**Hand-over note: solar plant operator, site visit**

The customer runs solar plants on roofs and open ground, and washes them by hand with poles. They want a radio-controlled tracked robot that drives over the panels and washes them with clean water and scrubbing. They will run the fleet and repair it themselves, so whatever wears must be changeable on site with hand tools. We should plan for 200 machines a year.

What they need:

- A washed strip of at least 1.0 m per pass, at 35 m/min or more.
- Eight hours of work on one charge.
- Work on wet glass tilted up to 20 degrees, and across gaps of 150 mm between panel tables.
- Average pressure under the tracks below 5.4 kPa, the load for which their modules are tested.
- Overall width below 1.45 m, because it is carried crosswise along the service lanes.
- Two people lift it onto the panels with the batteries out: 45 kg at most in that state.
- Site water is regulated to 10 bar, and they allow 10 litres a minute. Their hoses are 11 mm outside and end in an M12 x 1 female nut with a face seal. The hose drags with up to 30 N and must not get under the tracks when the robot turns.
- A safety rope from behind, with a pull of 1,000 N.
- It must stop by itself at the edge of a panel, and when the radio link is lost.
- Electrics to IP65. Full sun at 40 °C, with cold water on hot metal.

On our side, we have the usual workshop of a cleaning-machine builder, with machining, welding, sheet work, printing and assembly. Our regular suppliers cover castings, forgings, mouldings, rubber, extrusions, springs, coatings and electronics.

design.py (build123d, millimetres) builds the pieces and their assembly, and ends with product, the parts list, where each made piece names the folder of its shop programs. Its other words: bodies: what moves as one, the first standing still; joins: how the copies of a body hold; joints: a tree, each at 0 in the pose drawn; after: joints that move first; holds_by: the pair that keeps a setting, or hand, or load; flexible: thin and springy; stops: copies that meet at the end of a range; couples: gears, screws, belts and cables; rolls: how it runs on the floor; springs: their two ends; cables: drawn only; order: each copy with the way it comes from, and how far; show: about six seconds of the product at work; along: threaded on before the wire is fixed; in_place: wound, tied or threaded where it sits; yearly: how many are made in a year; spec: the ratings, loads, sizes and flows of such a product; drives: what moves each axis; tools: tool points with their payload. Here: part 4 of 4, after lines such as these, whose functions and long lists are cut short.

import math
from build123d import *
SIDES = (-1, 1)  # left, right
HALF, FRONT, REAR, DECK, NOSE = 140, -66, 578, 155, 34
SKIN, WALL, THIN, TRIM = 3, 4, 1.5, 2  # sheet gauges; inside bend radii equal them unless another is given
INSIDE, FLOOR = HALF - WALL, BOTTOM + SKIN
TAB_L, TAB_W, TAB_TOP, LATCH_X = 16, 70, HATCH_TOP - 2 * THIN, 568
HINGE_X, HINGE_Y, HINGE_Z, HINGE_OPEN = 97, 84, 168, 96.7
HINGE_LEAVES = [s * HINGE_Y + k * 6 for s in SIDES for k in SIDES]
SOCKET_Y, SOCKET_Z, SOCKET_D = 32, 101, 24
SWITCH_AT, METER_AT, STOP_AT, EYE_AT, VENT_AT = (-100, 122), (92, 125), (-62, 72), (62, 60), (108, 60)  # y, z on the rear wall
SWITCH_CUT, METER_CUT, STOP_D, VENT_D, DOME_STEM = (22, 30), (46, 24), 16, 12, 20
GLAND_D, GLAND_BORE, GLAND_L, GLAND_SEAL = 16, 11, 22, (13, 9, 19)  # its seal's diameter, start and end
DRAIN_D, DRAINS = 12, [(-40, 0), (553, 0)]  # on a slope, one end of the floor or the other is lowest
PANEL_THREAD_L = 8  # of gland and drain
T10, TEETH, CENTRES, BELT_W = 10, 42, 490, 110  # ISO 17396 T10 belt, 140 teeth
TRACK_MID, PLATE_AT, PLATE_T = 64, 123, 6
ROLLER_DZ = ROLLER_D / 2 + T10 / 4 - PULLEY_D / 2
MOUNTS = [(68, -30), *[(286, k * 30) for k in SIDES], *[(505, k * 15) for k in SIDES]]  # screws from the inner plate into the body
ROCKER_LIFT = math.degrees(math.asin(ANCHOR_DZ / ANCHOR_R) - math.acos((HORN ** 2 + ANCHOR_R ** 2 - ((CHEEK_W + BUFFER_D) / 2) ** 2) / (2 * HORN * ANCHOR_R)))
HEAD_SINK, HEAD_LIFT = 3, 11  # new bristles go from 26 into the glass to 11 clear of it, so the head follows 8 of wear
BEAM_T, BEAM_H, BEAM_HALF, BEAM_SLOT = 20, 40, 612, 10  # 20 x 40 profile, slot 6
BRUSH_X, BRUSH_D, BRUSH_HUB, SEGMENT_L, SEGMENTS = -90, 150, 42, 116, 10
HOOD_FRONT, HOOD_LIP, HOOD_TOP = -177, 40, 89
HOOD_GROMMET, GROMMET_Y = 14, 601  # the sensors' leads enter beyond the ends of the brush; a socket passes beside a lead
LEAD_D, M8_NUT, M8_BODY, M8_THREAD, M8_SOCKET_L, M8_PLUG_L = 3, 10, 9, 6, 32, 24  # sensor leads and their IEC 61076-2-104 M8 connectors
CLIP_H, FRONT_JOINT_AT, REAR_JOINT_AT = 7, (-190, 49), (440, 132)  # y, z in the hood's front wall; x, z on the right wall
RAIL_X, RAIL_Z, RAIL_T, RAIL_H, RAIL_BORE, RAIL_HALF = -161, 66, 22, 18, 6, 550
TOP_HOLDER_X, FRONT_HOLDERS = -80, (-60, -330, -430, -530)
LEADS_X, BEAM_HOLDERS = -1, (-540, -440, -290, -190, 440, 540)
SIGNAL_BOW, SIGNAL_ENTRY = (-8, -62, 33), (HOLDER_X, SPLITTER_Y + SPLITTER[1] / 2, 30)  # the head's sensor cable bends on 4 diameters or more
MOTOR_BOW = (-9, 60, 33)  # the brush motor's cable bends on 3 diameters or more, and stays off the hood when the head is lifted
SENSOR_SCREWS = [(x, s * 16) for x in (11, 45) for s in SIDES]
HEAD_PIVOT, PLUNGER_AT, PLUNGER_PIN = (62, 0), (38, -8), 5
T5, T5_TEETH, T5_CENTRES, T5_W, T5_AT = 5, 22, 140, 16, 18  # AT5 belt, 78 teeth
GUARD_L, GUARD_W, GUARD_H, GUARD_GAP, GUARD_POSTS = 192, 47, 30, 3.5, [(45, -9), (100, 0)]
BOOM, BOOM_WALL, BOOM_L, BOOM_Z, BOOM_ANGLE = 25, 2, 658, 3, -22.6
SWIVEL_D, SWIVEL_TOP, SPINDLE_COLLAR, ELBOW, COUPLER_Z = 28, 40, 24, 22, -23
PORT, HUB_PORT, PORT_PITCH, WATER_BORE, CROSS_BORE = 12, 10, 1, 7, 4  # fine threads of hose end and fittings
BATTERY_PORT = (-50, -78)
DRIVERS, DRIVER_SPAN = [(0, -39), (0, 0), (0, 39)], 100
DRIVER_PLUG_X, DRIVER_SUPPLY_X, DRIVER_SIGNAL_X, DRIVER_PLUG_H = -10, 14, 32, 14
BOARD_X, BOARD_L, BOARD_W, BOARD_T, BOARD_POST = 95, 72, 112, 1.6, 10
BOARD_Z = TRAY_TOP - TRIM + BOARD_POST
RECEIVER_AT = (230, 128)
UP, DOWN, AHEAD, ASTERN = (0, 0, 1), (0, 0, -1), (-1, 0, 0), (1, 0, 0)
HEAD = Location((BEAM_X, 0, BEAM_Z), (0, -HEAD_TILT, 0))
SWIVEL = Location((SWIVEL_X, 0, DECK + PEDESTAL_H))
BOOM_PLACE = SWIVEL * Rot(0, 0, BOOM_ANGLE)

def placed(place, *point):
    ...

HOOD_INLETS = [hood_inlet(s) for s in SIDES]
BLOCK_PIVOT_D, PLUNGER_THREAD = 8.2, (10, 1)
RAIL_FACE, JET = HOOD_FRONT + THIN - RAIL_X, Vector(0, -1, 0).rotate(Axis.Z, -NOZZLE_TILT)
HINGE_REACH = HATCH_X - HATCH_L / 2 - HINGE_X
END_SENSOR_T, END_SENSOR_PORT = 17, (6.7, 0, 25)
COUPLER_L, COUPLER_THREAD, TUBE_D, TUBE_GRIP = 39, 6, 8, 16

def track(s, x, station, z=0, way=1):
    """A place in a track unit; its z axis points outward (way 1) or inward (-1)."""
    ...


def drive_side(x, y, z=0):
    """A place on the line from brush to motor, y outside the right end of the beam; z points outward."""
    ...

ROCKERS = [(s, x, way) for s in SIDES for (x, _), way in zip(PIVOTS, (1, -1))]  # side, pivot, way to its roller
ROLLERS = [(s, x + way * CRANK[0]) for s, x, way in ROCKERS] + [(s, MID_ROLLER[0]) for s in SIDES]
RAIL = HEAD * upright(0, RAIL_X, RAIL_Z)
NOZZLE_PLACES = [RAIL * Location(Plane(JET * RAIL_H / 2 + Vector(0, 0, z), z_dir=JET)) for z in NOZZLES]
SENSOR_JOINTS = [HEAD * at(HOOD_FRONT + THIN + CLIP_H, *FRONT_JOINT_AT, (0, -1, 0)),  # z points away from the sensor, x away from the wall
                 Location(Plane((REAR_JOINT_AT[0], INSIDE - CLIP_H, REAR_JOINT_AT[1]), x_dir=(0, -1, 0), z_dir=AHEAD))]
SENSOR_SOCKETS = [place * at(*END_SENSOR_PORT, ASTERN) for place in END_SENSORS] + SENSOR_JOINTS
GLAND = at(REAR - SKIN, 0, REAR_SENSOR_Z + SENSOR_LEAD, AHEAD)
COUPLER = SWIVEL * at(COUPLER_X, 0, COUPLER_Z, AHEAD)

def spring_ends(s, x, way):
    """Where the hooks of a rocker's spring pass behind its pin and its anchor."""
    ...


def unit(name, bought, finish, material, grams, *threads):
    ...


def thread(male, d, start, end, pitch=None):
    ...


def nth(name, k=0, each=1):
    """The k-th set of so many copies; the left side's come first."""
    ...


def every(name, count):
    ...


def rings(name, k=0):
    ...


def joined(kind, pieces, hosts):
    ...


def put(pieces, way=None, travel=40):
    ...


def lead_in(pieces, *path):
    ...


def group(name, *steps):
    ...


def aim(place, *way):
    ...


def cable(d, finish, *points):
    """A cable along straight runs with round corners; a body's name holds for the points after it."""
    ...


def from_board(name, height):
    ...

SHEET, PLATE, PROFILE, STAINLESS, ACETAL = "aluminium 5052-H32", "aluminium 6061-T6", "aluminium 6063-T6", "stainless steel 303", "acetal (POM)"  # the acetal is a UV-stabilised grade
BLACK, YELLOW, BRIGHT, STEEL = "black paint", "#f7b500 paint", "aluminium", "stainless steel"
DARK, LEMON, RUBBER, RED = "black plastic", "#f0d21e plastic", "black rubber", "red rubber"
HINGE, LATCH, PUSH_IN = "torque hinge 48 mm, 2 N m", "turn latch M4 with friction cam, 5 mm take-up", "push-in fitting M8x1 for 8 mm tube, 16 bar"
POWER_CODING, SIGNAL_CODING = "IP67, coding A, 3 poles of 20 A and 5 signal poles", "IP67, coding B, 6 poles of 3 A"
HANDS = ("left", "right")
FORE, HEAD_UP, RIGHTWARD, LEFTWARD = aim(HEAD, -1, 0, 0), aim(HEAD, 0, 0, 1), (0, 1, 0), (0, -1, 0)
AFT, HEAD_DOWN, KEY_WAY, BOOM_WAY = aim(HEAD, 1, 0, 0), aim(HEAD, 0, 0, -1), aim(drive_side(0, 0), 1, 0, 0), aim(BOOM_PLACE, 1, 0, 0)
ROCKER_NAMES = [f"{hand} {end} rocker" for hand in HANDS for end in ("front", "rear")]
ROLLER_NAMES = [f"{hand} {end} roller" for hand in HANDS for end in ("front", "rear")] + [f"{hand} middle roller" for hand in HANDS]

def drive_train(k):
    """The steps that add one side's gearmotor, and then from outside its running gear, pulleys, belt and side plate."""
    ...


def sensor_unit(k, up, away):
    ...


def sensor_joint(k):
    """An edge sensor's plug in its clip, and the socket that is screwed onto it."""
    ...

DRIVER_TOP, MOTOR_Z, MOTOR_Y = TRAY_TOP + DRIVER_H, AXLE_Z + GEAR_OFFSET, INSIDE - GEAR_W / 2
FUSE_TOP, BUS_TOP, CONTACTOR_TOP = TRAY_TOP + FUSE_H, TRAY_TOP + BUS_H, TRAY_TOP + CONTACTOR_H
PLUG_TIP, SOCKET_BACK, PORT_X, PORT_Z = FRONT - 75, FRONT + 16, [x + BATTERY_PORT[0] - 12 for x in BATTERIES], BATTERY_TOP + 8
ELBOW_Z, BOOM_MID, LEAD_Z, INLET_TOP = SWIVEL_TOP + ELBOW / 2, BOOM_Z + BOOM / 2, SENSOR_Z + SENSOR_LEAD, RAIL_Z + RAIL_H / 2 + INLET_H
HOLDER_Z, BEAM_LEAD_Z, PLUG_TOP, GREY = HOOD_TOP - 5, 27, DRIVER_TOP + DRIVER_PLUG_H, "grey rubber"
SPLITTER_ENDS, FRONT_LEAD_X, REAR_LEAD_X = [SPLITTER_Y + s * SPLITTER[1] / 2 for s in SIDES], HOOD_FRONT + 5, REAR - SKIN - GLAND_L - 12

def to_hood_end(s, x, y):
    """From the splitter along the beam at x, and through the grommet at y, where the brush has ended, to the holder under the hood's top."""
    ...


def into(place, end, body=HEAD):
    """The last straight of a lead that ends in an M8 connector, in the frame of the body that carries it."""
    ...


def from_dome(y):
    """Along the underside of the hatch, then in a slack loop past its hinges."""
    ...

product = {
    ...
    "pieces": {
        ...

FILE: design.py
        **unit("Gland nut", "panel nut M16x1.5", DARK, "PA6", 1, thread(False, GLAND_D, 0, 4, 1.5)),
        **unit("Drain", "enclosure drain M12x1.5 with O-ring and filter, IP66", DARK, "PA6", 2, thread(True, DRAIN_D, 0, -PANEL_THREAD_L, 1.5)),
        **unit("Drain nut", "castellated panel nut M12x1.5", DARK, "PA6", 1, thread(False, DRAIN_D, 0, 5, 1.5)),
        **unit("Front grommet", "slit grommet, hole 8, panel 1.5", RUBBER, "rubber EPDM", 1),
        **unit("Hood grommet", "slit grommet, hole 14, panel 1.5", RUBBER, "rubber EPDM", 1),
        **unit("Socket", f"keyed panel socket {POWER_CODING}, with push latch", "chrome", "zinc", 40, thread(True, SOCKET_D, 0, -16, 1.5)),
        **unit("Signal socket", f"keyed panel socket {SIGNAL_CODING}, with push latch", "chrome", "zinc", 40, thread(True, SOCKET_D, 0, -16, 1.5)),
        **unit("Socket nut", "panel nut M24x1.5", "chrome", "brass C360", 8, thread(False, SOCKET_D, 0, 4, 1.5)),
        **unit("Dust cap", "dust cap with strap for a 24 mm socket", "#f0d21e rubber", "silicone", 5),
        **unit("Plug", f"keyed plug {POWER_CODING}", LEMON, "PBT-GF30", 30), **unit("Plug gland", f"keyed plug {POWER_CODING}", DARK, "PBT-GF30", 12),
        **unit("Signal plug", f"keyed plug {SIGNAL_CODING}", LEMON, "PBT-GF30", 30), **unit("Signal plug gland", f"keyed plug {SIGNAL_CODING}", DARK, "PBT-GF30", 12),
        **unit("Edge sensor", "ultrasonic distance sensor 5 V, 30 to 500 mm, IP67", DARK, "ABS", 35, *[thread(False, 3, (x, y, 0), (x, y, -8)) for x, y in SENSOR_SCREWS]),
        **unit("End sensor", "miniature ultrasonic distance sensor 5 V, 200 kHz, beam 10 degrees each way, 30 to 300 mm, M8 plug, IP67", DARK, "ABS", 18,
               thread(False, 3, (0, -END_SENSOR_T / 2, 0), (0, END_SENSOR_T / 2, 0)),
               thread(True, 8, END_SENSOR_PORT, placed(Pos(END_SENSOR_PORT), M8_THREAD, 0, 0), 1)),
        **unit("Dome", "dome signal lamp 24 V 1 W with 2.4 GHz antenna, IP67", "#f1ece4 plastic", "PC", 35, thread(True, DOME_STEM, 0, -11, 1.5)),
        **unit("Dome nut", "panel nut M20x1.5", DARK, "PA6", 2, thread(False, DOME_STEM, 0, 4, 1.5)),
        **unit("Hinge base", HINGE, BLACK, "zinc", 40),
        **unit("Hinge leaf", HINGE, BLACK, "zinc", 18, *[thread(False, 3, (HINGE_REACH, y - HINGE_Y, 0), (HINGE_REACH - 5.5, y - HINGE_Y, 0)) for y in HINGE_LEAVES[2:]]),
        **unit("Latch post", LATCH, STEEL, "stainless steel 304", 14, thread(True, 4, 0, -8)), **unit("Latch wing", LATCH, DARK, "PA6-GF30", 8),
        **unit("Inlet elbow", "high-pressure block elbow M10x1 to M12x1, male, 100 bar", STEEL, "stainless steel 304", 80,
               thread(True, HUB_PORT, 0, 0.5 - HUB_PORT, PORT_PITCH), thread(True, PORT, (18, 0, ELBOW / 2), (31, 0, ELBOW / 2), PORT_PITCH)),
        **unit("Hose end", "crimped hose end M12x1 female with face seal, DN6, 100 bar", STEEL, "stainless steel 304", 45, thread(False, PORT, 0, PORT, PORT_PITCH)),
        **unit("Coupler", "self-sealing push-in fitting M10x1 for 8 mm tube, 16 bar", STEEL, "stainless steel 304", 65, thread(True, HUB_PORT, 0, -COUPLER_THREAD, PORT_PITCH)),
        **unit("Inlet fitting", PUSH_IN, DARK, "PBT-GF30", 8, thread(True, 8, 0, -6, 1)), **unit("Inlet collar", PUSH_IN, "#1e5fe0 plastic", ACETAL, 1),
        **unit("Nozzle", "flat fan nozzle M6, 95 degrees, 1 mm orifice", STEEL, "stainless steel 303", 4, thread(True, 6, 0, -6)),
        **unit("Rail plug", "sealing plug M8x1", STEEL, "stainless steel 303", 6, thread(True, 8, 0, -8, 1)),
        **unit("Rear T-nut", "slide-in T-nut M5, slot 6", STEEL, "stainless steel 304", 2, thread(False, 5, -0.6, -5.4)),
        **unit("Top T-nut", "slide-in T-nut M5, slot 6", STEEL, "stainless steel 304", 2, thread(False, 5, -0.6, -5.4)),
        **unit("Plunger", "index plunger M10x1 with pull ring, pin 5", STEEL, "stainless steel 303", 28, thread(True, PLUNGER_THREAD[0], 0, -11, PLUNGER_THREAD[1])),
        **unit("Handle", "bridge handle, 120 between screws", LEMON, "PA6-GF30", 45),
        **unit("Track handle", "bridge handle, 120 between screws", LEMON, "PA6-GF30", 45),
        **unit("Guard post", "hexagon standoff M4x30, male and female", STEEL, "stainless steel 303", 9, thread(True, 4, 0, -8), thread(False, 4, GUARD_H, GUARD_H - 10)),
    },
    "bodies": {
        "frame": ["Floor-1"],
        **{f"{hand} drive": [copy for name in ("Track output", "Drive shaft", "Gearbox key", "Pulley key", "Drive pulley", "Pulley circlip",
                                               "Wall bearing inner", "Plate bearing inner") for copy in nth(name, k)] for k, hand in enumerate(HANDS)},
        **{f"{hand} idler": nth("Idler pulley", k) + nth("Tolerance ring", k, 2) + nth("Idler bearing outer", k, 2) for k, hand in enumerate(HANDS)},
        **{name: nth("Rocker cheek", k, 2) + nth("Rocker bush", k, 2) + nth("Roller axle", k) + nth("Spring pin", k) + nth("Cheek screw", k, 4)
           + nth("Roller bearing inner", k, 2) + nth("Roller collar", k, 2) for k, name in enumerate(ROCKER_NAMES)},
        **{name: nth("Road roller", k) + nth("Roller bearing outer", k, 2) for k, name in enumerate(ROLLER_NAMES)},
        "head": [copy for name, count in {
            "Beam": 1, "Squeegee": 1, "Rear T-nut": 12, "Top T-nut": 6, "T-block": 2, "Block screw": 8, "Clamp bolt": 2, "Clamp nut": 2, "Plunger": 2,
            "Clamp washer": 4, "Hood washer": 6, "Sensor cable holder": 12, "Motor cable holder": 2, "Splitter": 1,
            "Handle": 2, "Handle screw": 4, "Bearing arm": 1, "Drive plate": 1, "Arm screw": 4, "Brush bearing outer": 2, "Brush gearmotor": 1,
            "Motor screw": 4, "Brush belt": 1, "Guard post": 2, "Guard": 1, "Guard screw": 2, "Hood": 1, "Left hood end": 1, "Right hood end": 1,
            "Hood screw": 6, "Hood end screw": 2, "End sensor": 2, "End plate screw": 4, "End plate nut": 2, "Front grommet": 1, "Hood grommet": 2,
            "Spray rail": 1, "Rail screw": 6, "Nozzle": 6, "Rail plug": 2, "Inlet fitting": 1, "Inlet collar": 1, "Sensor bracket": 1,
            "Sensor bracket nut": 2, "Sensor bracket screw": 2, "Edge sensor": 1, "Sensor screw": 4, "Plug clip": 1, "Sensor plug": 1,
            "Sensor socket": 3}.items() for copy in every(name, count)],
        "brush": ["Brush core-1", "Idle stub-1", "Core nut-1", "Stub screw-1", "Drive stub-1", "Brush key-1", "Timing pulley-1", "Pulley set screw-1",
                  *every("Brush segment", SEGMENTS), *every("Brush washer", 2), *every("Brush bearing inner", 2)],
        "brush motor": ["Brush output-1", "Brush key-2", "Timing pulley-2", "Pulley set screw-2"],
        "arm": ["Swivel hub-1", "Hose arm-1", "Inlet elbow-1", "Hose end-1", "Spindle-1", "Spindle circlip-1", "Thrust washer-1",
                "Upper swivel seal-1", "Lower swivel seal-1", "Slot grommet-1", "End grommet-1"],
        "hatch": ["Hatch-1", "Hatch tab-1", "Hatch gasket-1", "Dome-1", "Dome nut-1", *every("Hinge leaf", 2), *every("Leaf screw", 4)],
        "latch": ["Latch wing-1"],
    },
    "joins": [  # the welds are TIG; those of body and coaming run unbroken, and are tested for leaks before coating
        ["Deck-1", "Floor-1", "weld"], ["Hose arm-1", "Swivel hub-1", "weld"], ["Hatch tab-1", "Hatch-1", "weld"],
        *[[wall, shell, "weld"] for wall in every("Side wall", 2) for shell in ("Floor-1", "Deck-1")],
        *joined("weld", every("Coaming", 2), ["Deck-1"]), ["Coaming-2", "Coaming-1", "weld"], *joined("weld", ["Left hood end-1", "Right hood end-1"], ["Hood-1"]),
        *joined("press", every("Deck nut", 9) + every("Front wall nut", 4), ["Deck-1"]),
        *joined("press", every("Sensor bracket nut", 4), ["Hood-1", "Floor-1"]), *joined("press", every("Side wall nut", 10), every("Side wall", 2)),
        *joined("press", every("Tray foot nut", 4) + every("Tray nut", 12) + every("Board standoff", 4), ["Tray-1"]),
        *[join for name, count, hosts in (
            ("Wall bearing inner", 2, every("Drive shaft", 2)), ("Wall bearing outer", 2, every("Drive housing", 2)), ("Shaft seal", 2, every("Drive housing", 2)),
            ("Plate bearing inner", 2, every("Drive shaft", 2)),
            ("Idler bearing inner", 4, every("Idler axle", 2)), ("Idler bearing outer", 4, every("Tolerance ring", 4)), ("Tolerance ring", 4, every("Idler pulley", 2)),
            ("Roller bearing inner", 12, every("Roller axle", 4) + every("Middle axle", 2)), ("Roller bearing outer", 12, every("Road roller", 6)),
            ("Rocker bush", 8, every("Rocker cheek", 8)),
            ("Brush bearing inner", 2, ["Idle stub-1", "Drive stub-1"]),
            ("Lower swivel bush", 1, ["Swivel barrel-1"]), ("Upper swivel bush", 1, ["Swivel barrel-1"]), ("End grommet", 1, ["Hose arm-1"]),
            ("Plug", 1, ["Socket-1"]), ("Signal plug", 1, ["Signal socket-1"]),  # pushed home and held by the socket's own latch
            ("Dust cap", 2, ["Signal socket-1", "Socket-1"]), ("Battery plug", 2, every("Battery", 2)), ("Driver plug", 3, every("Motor driver", 3)))
          for join in joined("press", every(name, count), hosts)],
        ["Brush bearing outer-2", "Drive plate-1", "press"], *joined("clamp", every("Sensor plug", 2), every("Plug clip", 2)),
        *joined("snap", ["Main switch-1", "Charge meter-1"], ["Floor-1"]), *joined("snap", ["Front grommet-1", *every("Hood grommet", 2)], ["Hood-1"]),
        ["Hatch gasket-1", "Hatch-1", "glue"], ["Receiver-1", "Side wall-2", "glue"], *joined("glue", every("Plug clip", 2), ["Hood-1", "Side wall-2"]),
        ["Swivel hub-1", "Spindle-1", "glue"], *joined("glue", ["Core nut-1", "Drive stub-1"], ["Brush core-1"]),  # retaining compound, epoxy
        *joined("glue", every("Battery mat", 2), ["Battery pan-1"]), *joined("glue", every("Buffer", 8), every("Spring anchor", 4)),
        *joined("glue", every("Sensor cable holder", 12) + every("Motor cable holder", 2) + ["Splitter-1"], ["Hood-1"]), ["Slot grommet-1", "Hose arm-1", "glue"],
    ],
    "joints": [
        *[{"name": f"{hand} {wheel}", "type": "hinge", "on": "frame", "moves": f"{hand} {wheel}", "at": placed(track(s, x, TRACK_MID), 0, 0, 0), "axis": LEFTWARD}
          for s, hand in zip(SIDES, HANDS) for wheel, x in (("drive", 0), ("idler", CENTRES))],
        *[{"name": name, "type": "hinge", "on": "frame", "moves": name, "at": placed(track(s, x, TRACK_MID), 0, 0, 0), "axis": (0, -way, 0), "range": [0, round(ROCKER_LIFT, 1)]}
          for name, (s, x, way) in zip(ROCKER_NAMES, ROCKERS)],
        *[{"name": name, "type": "hinge", "on": carrier, "moves": name, "at": placed(track(s, x, TRACK_MID, ROLLER_DZ), 0, 0, 0), "axis": LEFTWARD}
          for name, carrier, (s, x) in zip(ROLLER_NAMES, ROCKER_NAMES + ["frame"] * 2, ROLLERS)],
        {"name": "head height", "type": "hinge", "on": "frame", "moves": "head", "at": placed(HEAD, HEAD_PIVOT[0], 0, HEAD_PIVOT[1]), "axis": RIGHTWARD,
         "range": [-HEAD_SINK, HEAD_LIFT], "holds_by": ["T-block-1", "Left bracket-1"]},  # set by hand; both clamp bolts squeeze, with 17 N m
        {"name": "brush", "type": "hinge", "on": "head", "moves": "brush", "at": placed(HEAD, BRUSH_X, 0, 0), "axis": RIGHTWARD},
        {"name": "brush motor", "type": "hinge", "on": "head", "moves": "brush motor", "at": placed(drive_side(T5_CENTRES, 0), 0, 0, 0), "axis": RIGHTWARD},
        {"name": "swivel", "type": "hinge", "on": "frame", "moves": "arm", "at": placed(SWIVEL, 0, 0, BOOM_MID), "axis": UP},
        {"name": "latch", "type": "hinge", "on": "frame", "moves": "latch", "at": (LATCH_X, 0, TAB_TOP), "axis": UP, "holds_by": ["Latch wing-1", "Latch post-1"]},
        {"name": "hatch", "type": "hinge", "on": "frame", "moves": "hatch", "at": (HINGE_X, 0, HINGE_Z), "axis": LEFTWARD, "range": [0, HINGE_OPEN],
         "after": {"latch": 180, "swivel": -90}, "holds_by": ["Hinge leaf-1", "Hinge base-1"]},
    ],
    "stops": [  # the rockers' lower stop is the taut belt, and each upper stop has its twin on the other cheek
        *[{"joint": name, "at": angle, "between": pair} for k, name in enumerate(ROCKER_NAMES) for angle, pair in (
            (0, nth("Road roller", k) + nth("Track belt", k // 2)), (round(ROCKER_LIFT, 1), nth("Rocker cheek", 2 * k) + nth("Buffer", 2 * k)))],
        *[{"joint": "head height", "at": angle, "between": ["Plunger-1", "Left bracket-1"]} for angle in (-HEAD_SINK, HEAD_LIFT)],
        {"joint": "hatch", "at": 0, "between": ["Hatch gasket-1", "Coaming-1"]}, {"joint": "hatch", "at": HINGE_OPEN, "between": ["Hatch-1", "Pedestal-1"]},
    ],
    "couples": [
        *[{"follows": f"{hand} idler", "drive": f"{hand} drive", "between": nth("Idler pulley", k) + nth("Drive pulley", k), "belt": f"Track belt-{k + 1}"} for k, hand in enumerate(HANDS)],
        *[{"follows": name, "drive": f"{HANDS[s > 0]} drive", "between": nth("Road roller", k) + nth("Drive pulley", s > 0), "belt": f"Track belt-{1 + (s > 0)}"}
          for k, (name, (s, _)) in enumerate(zip(ROLLER_NAMES, ROLLERS))],
        {"follows": "brush", "drive": "brush motor", "between": every("Timing pulley", 2), "belt": "Brush belt-1"},
    ],
    "springs": [{"copy": f"Rocker spring-{k + 1}", "from": [name, tuple(spring_ends(*rocker)[0])], "to": ["frame", tuple(spring_ends(*rocker)[1])]}
                for k, (name, rocker) in enumerate(zip(ROCKER_NAMES, ROCKERS))],
    "drives": [  # tracks: 0.64 N m x 30 x 0.7; brush: 0.57 N m x 10 x 0.9; the drivers allow twice the rated current
        *[{"joint": f"{hand} drive", "by": nth("Track gearmotor", k) + nth("Track output", k), "rated": 13.4, "peak": 26, "speed": 600, "brake": True} for k, hand in enumerate(HANDS)],
        {"joint": "brush motor", "by": ["Brush gearmotor-1", "Brush output-1"], "rated": 5.1, "peak": 10, "speed": 1800},
    ],
    # The pulleys roll inside the belts, whose treads lie on the glass
    "rolls": {"along": AHEAD, "wheels": [[f"{hand} {wheel}", f"{wheel.title()} pulley-{k + 1}"] for k, hand in enumerate(HANDS) for wheel in ("drive", "idler")]},
    "tools": [{"on": "Brush core-1", "at": placed(HEAD, BRUSH_X, 0, 0), "payload_kg": 0}],
    # Rails: battery, two packs in parallel, 25.9 V, each with a 40 A fuse inside and a 30 A fuse on the tray, 6 mm2, 26 A at full load;
    #   drive bus, behind the contactor, 25.9 V, 10 mm2; a branch for each driver, 20 A fuse in the bus block, 7 mm twin of 2.5 mm2;
    #   control, 5 A fuse and main switch, 25.9 V, 1 A; safe, control through the stop button, for contactor coil and brakes; logic, 5 V, 0.3 A.
    # Track motors: left and right driver, 7 mm cable with 1.5 mm2 phases (9 A, 18 A peak) and Hall lines. Their brakes: board outputs, 3 mm twin.
    # Brush motor: middle driver, the same cable through the right socket (coding A). Drivers: 3 mm signal lead from the board.
    # Front and end sensors: one cable through the left socket (coding B) to the splitter. Rear sensor, receiver, stop button, meter and lamp: a board plug each.
    # The board's plugs differ in series or pin count wherever a swapped lead would do harm.
    # Every sensor unplugs at an M8 connector. The splitter's leads go through the hood socket first, and the slit grommets follow.
    # The head is set with the stop button pressed. At power-on and when that button is released, the board learns the three head sensors' ranges,
    #   provided that they lie between 65 and 150 mm and agree within 15; from then on no echo, or one that is 20 mm longer, is a drop.
    # The front pack lies next to the motors; its thermistor has a board plug too. From 50 C the lamp warns and the drives slow, before the packs cut out.
    # Backwards the control allows 0.3 m/s. Uphill the brush turns the other way. The override for gaps ends in a stop if no glass follows within about 150 mm.
    "cables": [
        cable(5, RED, (PORT_X[0], -83, PORT_Z), (164, -83, PORT_Z), (164, -46, PORT_Z), (164, -46, FUSE_TOP)),
        cable(5, RUBBER, (PORT_X[0], -73, PORT_Z), (171, -73, PORT_Z), (164, -11, PORT_Z), (164, -11, BUS_TOP)),
        cable(5, RED, (PORT_X[1], -83, PORT_Z), (350, -83, PORT_Z), (300, -104, PORT_Z), (150, -104, PORT_Z), (150, -46, PORT_Z), (150, -46, FUSE_TOP)),
        cable(5, RUBBER, (PORT_X[1], -73, PORT_Z), (340, -73, PORT_Z), (290, -97, PORT_Z), (157, -97, PORT_Z), (157, -11, PORT_Z), (157, -11, BUS_TOP)),
        cable(6, RED, (171, -30, FUSE_TOP), (171, -30, 115), (171, 48, 115), (171, 48, CONTACTOR_TOP)),
        cable(6, RED, (162, 46, CONTACTOR_TOP), (162, 46, 104), (162, 10, 104), (162, 10, BUS_TOP)),
        cable(2, GREY, (PORT_X[0], BATTERY_PORT[1], PORT_Z - 5), (186, BATTERY_PORT[1], PORT_Z - 5), (178, -64, 122), (138, -60, 100), *from_board("thermistor", 92)[::-1]),
        *[cable(7, RUBBER, (149, y / 5, BUS_TOP), (149, y / 5, 115), (DRIVER_SUPPLY_X, y, 115), (DRIVER_SUPPLY_X, y, DRIVER_TOP)) for _, y in DRIVERS],
        *[cable(3, GREY, *from_board(f"{name} driver", 103), (DRIVER_SIGNAL_X, y, 103), (DRIVER_SIGNAL_X, y, DRIVER_TOP)) for name, (_, y) in zip(("left", "brush", "right"), DRIVERS)],
        *[cable(7, RUBBER, (DRIVER_PLUG_X, y, PLUG_TOP), (DRIVER_PLUG_X, y, 136), (55, s * 46, 136), (98, s * 50, MOTOR_Z), (98, s * (MOTOR_Y - 27), MOTOR_Z))
          for s, (_, y) in zip(SIDES, DRIVERS[::2])],
        *[cable(3, GREY, *from_board(f"{hand} brake", 68), (112, s * MOTOR_Y, 62), (167, s * MOTOR_Y, 62), (167, s * MOTOR_Y, MOTOR_Z - 26)) for s, hand in zip(SIDES, HANDS)],
        cable(3, RED, (157, -30, FUSE_TOP), (157, -30, 134), (157, -118, 134), (528, -118, 134), (540, SWITCH_AT[0], 128), (REAR - 22, SWITCH_AT[0], 128)),
        cable(3, RED, *from_board("supply", 138), (125, -124, 138), (490, -124, 138), (530, -122, 116), (542, SWITCH_AT[0], 116), (REAR - 22, SWITCH_AT[0], 116)),
        cable(3, RUBBER, (148, -14, BUS_TOP), (148, -14, 78), (125, -34, 78), (125, -34, BOARD_Z + BOARD_T)),
        cable(4, GREY, *from_board("stop", 143), (125, -130, 143), (540, -130, 143), (540, -130, STOP_AT[1]), (540, *STOP_AT), (REAR - 24, *STOP_AT)),
        cable(3, GREY, *from_board("coil", 97), (149, 28, 97), (149, 28, CONTACTOR_TOP)),
        *[cable(2, finish, (125, 23 + k, BOARD_Z + BOARD_T), (125, 23 + k, 144 - k), (125, 116, 144 - k), (535, 116, 144 - k),
                (545, METER_AT[0], METER_AT[1] - 4 * k), (REAR - 18, METER_AT[0], METER_AT[1] - 4 * k)) for k, finish in ((-1.25, RED), (1.25, RUBBER))],
        cable(LEAD_D, GREY, *from_board("rear sensor", 138), (125, 111, 138), (365, 111, 138), *into(SENSOR_JOINTS[1], M8_SOCKET_L, Location())),
        cable(LEAD_D, RUBBER, placed(GLAND, 0, 0, -SKIN - 6), (REAR_LEAD_X, 0, GLAND.position.Z), (REAR_LEAD_X, INSIDE - CLIP_H, GLAND.position.Z),
              (REAR_LEAD_X, INSIDE - CLIP_H, REAR_JOINT_AT[1]), placed(SENSOR_JOINTS[1], 0, 0, -M8_PLUG_L)),
        cable(3, GREY, *from_board("receiver", 66), (83, 128, 58), (220, 128, 58), (220, 128, RECEIVER_AT[1] - 13)),
        cable(3, GREY, *from_dome(-2), (111, 30, 140), *from_board("lamp", 125)[::-1]),
        cable(2, RUBBER, *from_dome(2), (118, 128, 148), (175, 128, 148), (190, 128, RECEIVER_AT[1]), (RECEIVER_AT[0] - 23, 128, RECEIVER_AT[1])),
        # Service loops lie over the drivers, so that the tray can be drawn back under the hatch with its plugs in
        cable(7, RUBBER, (DRIVER_PLUG_X, 0, PLUG_TOP), (DRIVER_PLUG_X, 0, 138), (25, -22, 144), (88, -22, 144), (88, 24, 144), (-27, 24, 144),
              (-27, 28, SOCKET_Z), (SOCKET_BACK, 28, SOCKET_Z)),
        cable(4, GREY, *from_board("head sensors", 128), (102, 12, 128), (102, -24, 128), (-32, -24, 128), (-32, -28, SOCKET_Z), (SOCKET_BACK, -28, SOCKET_Z)),
        {"d": 7, "finish": RUBBER, "through": [["frame", (PLUG_TIP, SOCKET_Y, SOCKET_Z), AHEAD], ["head", placed(HEAD, *MOTOR_BOW), RIGHTWARD],
                                               *cable(7, RUBBER, "head", (3.5, 150, 31), (3.5, 175, 29.5), (3.5, 320, 29.5), (BRUSH_X + T5_CENTRES, 385, 13),
                                                      (BRUSH_X + T5_CENTRES, BEAM_HALF - 194, 13))["through"]]},
        {"d": 5, "finish": RUBBER, "through": [["frame", (PLUG_TIP, -SOCKET_Y, SOCKET_Z), AHEAD],
                                               *[["head", placed(HEAD, *point), LEFTWARD] for point in (SIGNAL_BOW, SIGNAL_ENTRY)]]},
        cable(LEAD_D, RUBBER, *to_hood_end(-1, LEADS_X - 1.6, GROMMET_Y - 1.6), (-150, 1.6 - GROMMET_Y, HOLDER_Z), (FRONT_LEAD_X, -572, 80), (FRONT_LEAD_X, -562, LEAD_Z),
              (FRONT_LEAD_X, -260, LEAD_Z), *into(SENSOR_JOINTS[0], M8_SOCKET_L)),
        cable(LEAD_D, RUBBER, "head", (HOOD_FRONT - 6, 0, LEAD_Z), (-160, 0, LEAD_Z), (-160, -20, LEAD_Z), (FRONT_LEAD_X, -42, LEAD_Z), (FRONT_LEAD_X, -130, LEAD_Z),
              *into(SENSOR_JOINTS[0], -M8_PLUG_L)),
        *[cable(LEAD_D, RUBBER, *to_hood_end(s, x, GROMMET_Y + 1.6), (TOP_HOLDER_X - 8, s * (GROMMET_Y + 1.6), HOLDER_Z), *into(socket, M8_SOCKET_L))
          for s, x, socket in zip(SIDES, (LEADS_X + 1.6, LEADS_X - 1.6), SENSOR_SOCKETS)],
        # The water tube that the operator plugs in between coupler and spray rail
        cable(TUBE_D, RUBBER, placed(COUPLER, 0, 0, COUPLER_L - 8), placed(SWIVEL, -100, 0, COUPLER_Z),
              "head", (-40, 0, 104), (RAIL_X, 0, INLET_TOP + 38), (RAIL_X, 0, INLET_TOP - 8)),
        cable(11, "#ff7a1a rubber", "arm", (71, 0, ELBOW_Z), (110, 0, ELBOW_Z), (240, 0, BOOM_MID - 2), (BOOM_L + 30, 0, BOOM_MID), (BOOM_L + 190, 0, -70), (BOOM_L + 340, 0, -110)),
    ],
    "order": [  # the body and the hood are coated after welding, before anything is screwed on
        put("Floor-1"), put(nth("Sensor bracket nut", 1, 2), AHEAD, 10),
        group("deck", put("Deck-1"), put(every("Deck nut", 9), DOWN, 10), put(every("Front wall nut", 4), ASTERN, 10), put("Coaming-1", UP), put("Coaming-2", UP)),
        put("@deck", UP, 140),
        *[step for k, s in enumerate(SIDES) for step in (
            group(f"{HANDS[k]} wall", put(nth("Side wall", k)), put(nth("Side wall nut", k, len(MOUNTS)), (0, -s, 0), 15)), put(f"@{HANDS[k]} wall", (0, s, 0)))],
        put(["Signal socket-1", "Socket-1"], AHEAD), put(every("Socket nut", 2), ASTERN, 20),
        put(["Main switch-1", "Charge meter-1", "Stop button-1", "Rope eye-1", "Vent-1"], ASTERN),
        lead_in(["Stop button nut-1", "Eye plate-1"], (-70, 0, 0), (0, 0, 150)), lead_in("Vent nut-1", (-70, 0, 0), (0, -30, 0), (0, 0, 150)),
        put(every("Drain", 2), DOWN, 15), lead_in("Drain nut-1", (0, 0, 15), (250, 0, 0), (0, 0, 150)), lead_in("Drain nut-2", (0, 0, 15), (-70, 0, 0), (0, 0, 150)),
        lead_in(["Wall gland-1", "Gland seal-1"], (-70, 0, 0), (0, 0, 150)), put("Gland nut-1", ASTERN, 15),
        *sensor_unit(1, UP, ASTERN), *drive_train(0), *drive_train(1),
        group("tray", put("Tray-1"), put(every("Tray foot nut", 4), UP, 10), put(every("Tray nut", 12) + every("Board standoff", 4), DOWN, 15),
              put(every("Motor driver", 3) + ["Contactor-1", "Fuse holder-1", "Bus block-1"], UP), put(every("Switchgear screw", 12), UP, 60),
              put("Control board-1", UP, 60), put(every("Board screw", 4), UP, 60), put(every("Driver plug", 3), UP)),
        # The tray is wired on the bench. The motors' leads are plugged in while its drivers stand under the hatch; then it slides home between the gearmotors.
        lead_in("@tray", (255, 0, 0), (0, 0, 150)), put(every("Tray screw", 4), DOWN, 15),
        lead_in("Receiver-1", (0, -40, 0), (0, 0, 80)), sensor_joint(1), lead_in("@sensor joint 2", (0, -40, 0), (0, 0, 80)),
        put("Battery pan-1", UP, 160), put(every("Battery mat", 2) + ["Battery divider-1"], UP, 160), put(every("Battery bolt", 2), DOWN, 150),
        put(every("Battery bolt nut", 2), UP, 150), put(every("Battery", 2), UP, 160),
        put("Battery bar-1", UP), put(every("Battery knob", 2), UP), put(every("Battery plug", 2), UP),
        group("hatch", put("Hatch-1"), put("Hatch tab-1", ASTERN), put("Dome-1", UP), put("Dome nut-1", DOWN, 20),
              *[put(nth("Hinge base", k) + nth("Hinge leaf", k), AHEAD, 20) for k in (0, 1)], put(every("Leaf screw", 4), ASTERN, 15), put("Hatch gasket-1", DOWN, 20)),

        put("@hatch", UP), put(every("Hinge screw", 4), UP), put(["Latch post-1", "Latch wing-1"], UP),
        group("arm", put("Swivel hub-1"), put("Hose arm-1", BOOM_WAY), put("Slot grommet-1", UP, 10), put("End grommet-1", BOOM_WAY, 20)),
        group("spindle", put("Spindle-1"), put("Upper swivel seal-1", DOWN, 50), put("Lower swivel seal-1", DOWN), put("@arm", UP, 50),
              put("Inlet elbow-1", UP), put("Hose end-1", BOOM_WAY)),
        group("barrel", put("Swivel barrel-1"), put("Upper swivel bush-1", UP), put("Lower swivel bush-1", DOWN), put("Pedestal plate-1", UP)),
        group("coupler", put("Coupler-1"), put("Coupler seal-1", ASTERN, 15)),
        group("swivel", put("Pedestal-1"), put("@barrel", DOWN, 80), put(every("Barrel screw", 4), UP), put("@spindle", UP, 60),
              put("Thrust washer-1", DOWN), put("Spindle circlip-1", DOWN), put("@coupler", AHEAD)),
        put("@swivel", UP), put(every("Pedestal screw", 4), UP),
        put(["Left bracket-1", "Right bracket-1"], AHEAD), put(every("Bracket screw", 4), AHEAD, 80),
        group("core", put("Brush core-1"), put("Core nut-1", KEY_WAY), put("Drive stub-1", RIGHTWARD)),
        group("drive plate", put("Drive plate-1"), put(rings("Brush bearing", 1), LEFTWARD, 20), put("@core", LEFTWARD, 70)),
        group("idle stub", put("Idle stub-1"), put(rings("Brush bearing", 0), LEFTWARD, 20)),
        *[group(f"{hand} end sensor", put(nth("End sensor", k)), put(nth("Sensor socket", k), aim(SENSOR_SOCKETS[k], 0, 0, 1), 15)) for k, hand in enumerate(HANDS)],
        sensor_joint(0),
        group("hood", put("Hood-1"), put("Left hood end-1", LEFTWARD), put("Right hood end-1", RIGHTWARD), put(nth("Sensor bracket nut", 0, 2), AFT, 15),
              put("Front grommet-1", FORE, 15), put(every("Hood grommet", 2), aim(HEAD * HOOD_INLETS[0], 0, 0, 1), 15),
              put(every("Sensor cable holder", 6)[:2], HEAD_DOWN, 20), put(every("Sensor cable holder", 6)[2:], AFT, 20),
              put("Spray rail-1", AFT, 40), put(every("Rail screw", 6), FORE, 15), put(every("Nozzle", 6), aim(RAIL, *JET)),
              put([*nth("Sensor cable holder", 1, 6), *every("Motor cable holder", 2), "Splitter-1"], HEAD_UP, 20),
              put("Rail plug-1", LEFTWARD, 15), put("Rail plug-2", RIGHTWARD, 15), put(["Inlet fitting-1", "Inlet collar-1"], HEAD_UP),
              *[put(f"@{hand} end sensor", HEAD_DOWN, 60) for hand in HANDS], put("@sensor joint 1", HEAD_DOWN, 30),
              put(nth("End plate screw", 0, 2), LEFTWARD, 15), put(nth("End plate screw", 1, 2), RIGHTWARD, 15),
              put("End plate nut-1", RIGHTWARD, 15), put("End plate nut-2", LEFTWARD, 15), *sensor_unit(0, HEAD_UP, FORE)),
        # The endless belt goes on with its pulleys. The motor is then drawn back in its slots, and its screws are tightened beside the flange.
        group("belt drive", put(every("Timing pulley", 2)), {"put": ["Brush belt-1"], "in_place": "wound"}),
        group("head", put("Beam-1"), put(every("Rear T-nut", 12) + every("Top T-nut", 6), LEFTWARD, 1250),
              put(every("T-block", 2), AFT), put(every("Block screw", 8), AFT, 70), put(every("Handle", 2), AFT), put(every("Handle screw", 4), AFT, 50),
              put("@drive plate", RIGHTWARD, 1300), put(nth("Arm screw", 1, 2), RIGHTWARD, 30),
              lead_in(["Brush gearmotor-1", "Brush output-1"], (0, -42, 0), (100, 0, 0)), put(every("Motor screw", 4), RIGHTWARD, 30),
              put(every("Brush key", 2), KEY_WAY, 15), put("@belt drive", RIGHTWARD), put(every("Pulley set screw", 2), aim(drive_side(0, 0), 0, -1, 0), 20),
              put(every("Guard post", 2), RIGHTWARD), put("Guard-1", RIGHTWARD), put(every("Guard screw", 2), RIGHTWARD, 15),
              # The wear parts go on last, from the left and without a press; on site they are changed the same way, with the hood lifted off
              put("Brush washer-2", LEFTWARD, 1250), *[put(nth("Brush segment", k), LEFTWARD, 1250) for k in reversed(range(SEGMENTS))],
              put("Brush washer-1", LEFTWARD), put("@idle stub", LEFTWARD, 70), put("Stub screw-1", LEFTWARD, 80), put("Squeegee-1", LEFTWARD, 1300),
              put("Bearing arm-1", LEFTWARD), put(nth("Arm screw", 0, 2), LEFTWARD, 30),
              put("@hood", HEAD_UP, 120), put(every("Hood washer", 6), HEAD_UP, 100), put(every("Hood screw", 6) + every("Hood end screw", 2), HEAD_UP, 100)),
        put("@head", AHEAD, 100),
        *[step for k, s in enumerate(SIDES) for step in (
            put(nth("Clamp washer", 2 * k), (0, s, 0), 10), put(nth("Clamp bolt", k), (0, s, 0), 35),
            put(nth("Clamp washer", 2 * k + 1), (0, -s, 0), 20), put(nth("Clamp nut", k), (0, -s, 0), 20), put(nth("Plunger", k), (0, s, 0), 25))],
        put(every("Dust cap", 2), AHEAD, 20), put(["Signal plug-1", "Signal plug gland-1"], AHEAD, 16), put(["Plug-1", "Plug gland-1"], AHEAD, 16),
    ],
    "show": [
        {"move": {"roll": 500, "brush motor": 2160, "swivel": 45}, "seconds": 2.5, "steady": True},
        {"move": {"head height": HEAD_LIFT}, "seconds": 0.7},
        {"move": {"head height": 0}, "seconds": 0.7},
        {"move": {"roll": 0, "brush motor": 4320, "swivel": 0}, "seconds": 2.5, "steady": True},
    ],
    "spec": {"grams": 47000,
             "size": [None, 1250, 290], "volts": 25.9, "watts": 300, "ip": 65, "run_hours": 8,
             "loads": [{"on": "Hose arm-1", "newtons": 30, "way": DOWN, "at": placed(BOOM_PLACE, BOOM_L, 0, BOOM_MID)},
                       {"on": "Rope eye-1", "newtons": 1000, "way": ASTERN}, {"in": "Spray rail-1", "bar": 10}],
             # The supply is regulated to 10 bar, at which the six nozzles give 9 litres a minute.
             "flows": [{"of": "water", "bar": 10, "bore": 3.5, "in": placed(BOOM_PLACE, 68, 0, ELBOW_Z), "out": placed(COUPLER, 0, 0, COUPLER_L - 12)},
                       {"of": "water", "bar": 10, "bore": 0.8, "in": placed(HEAD, RAIL_X, 0, INLET_TOP - 10), "out": placed(NOZZLE_PLACES[0], 0, 0, 9)}]},
}
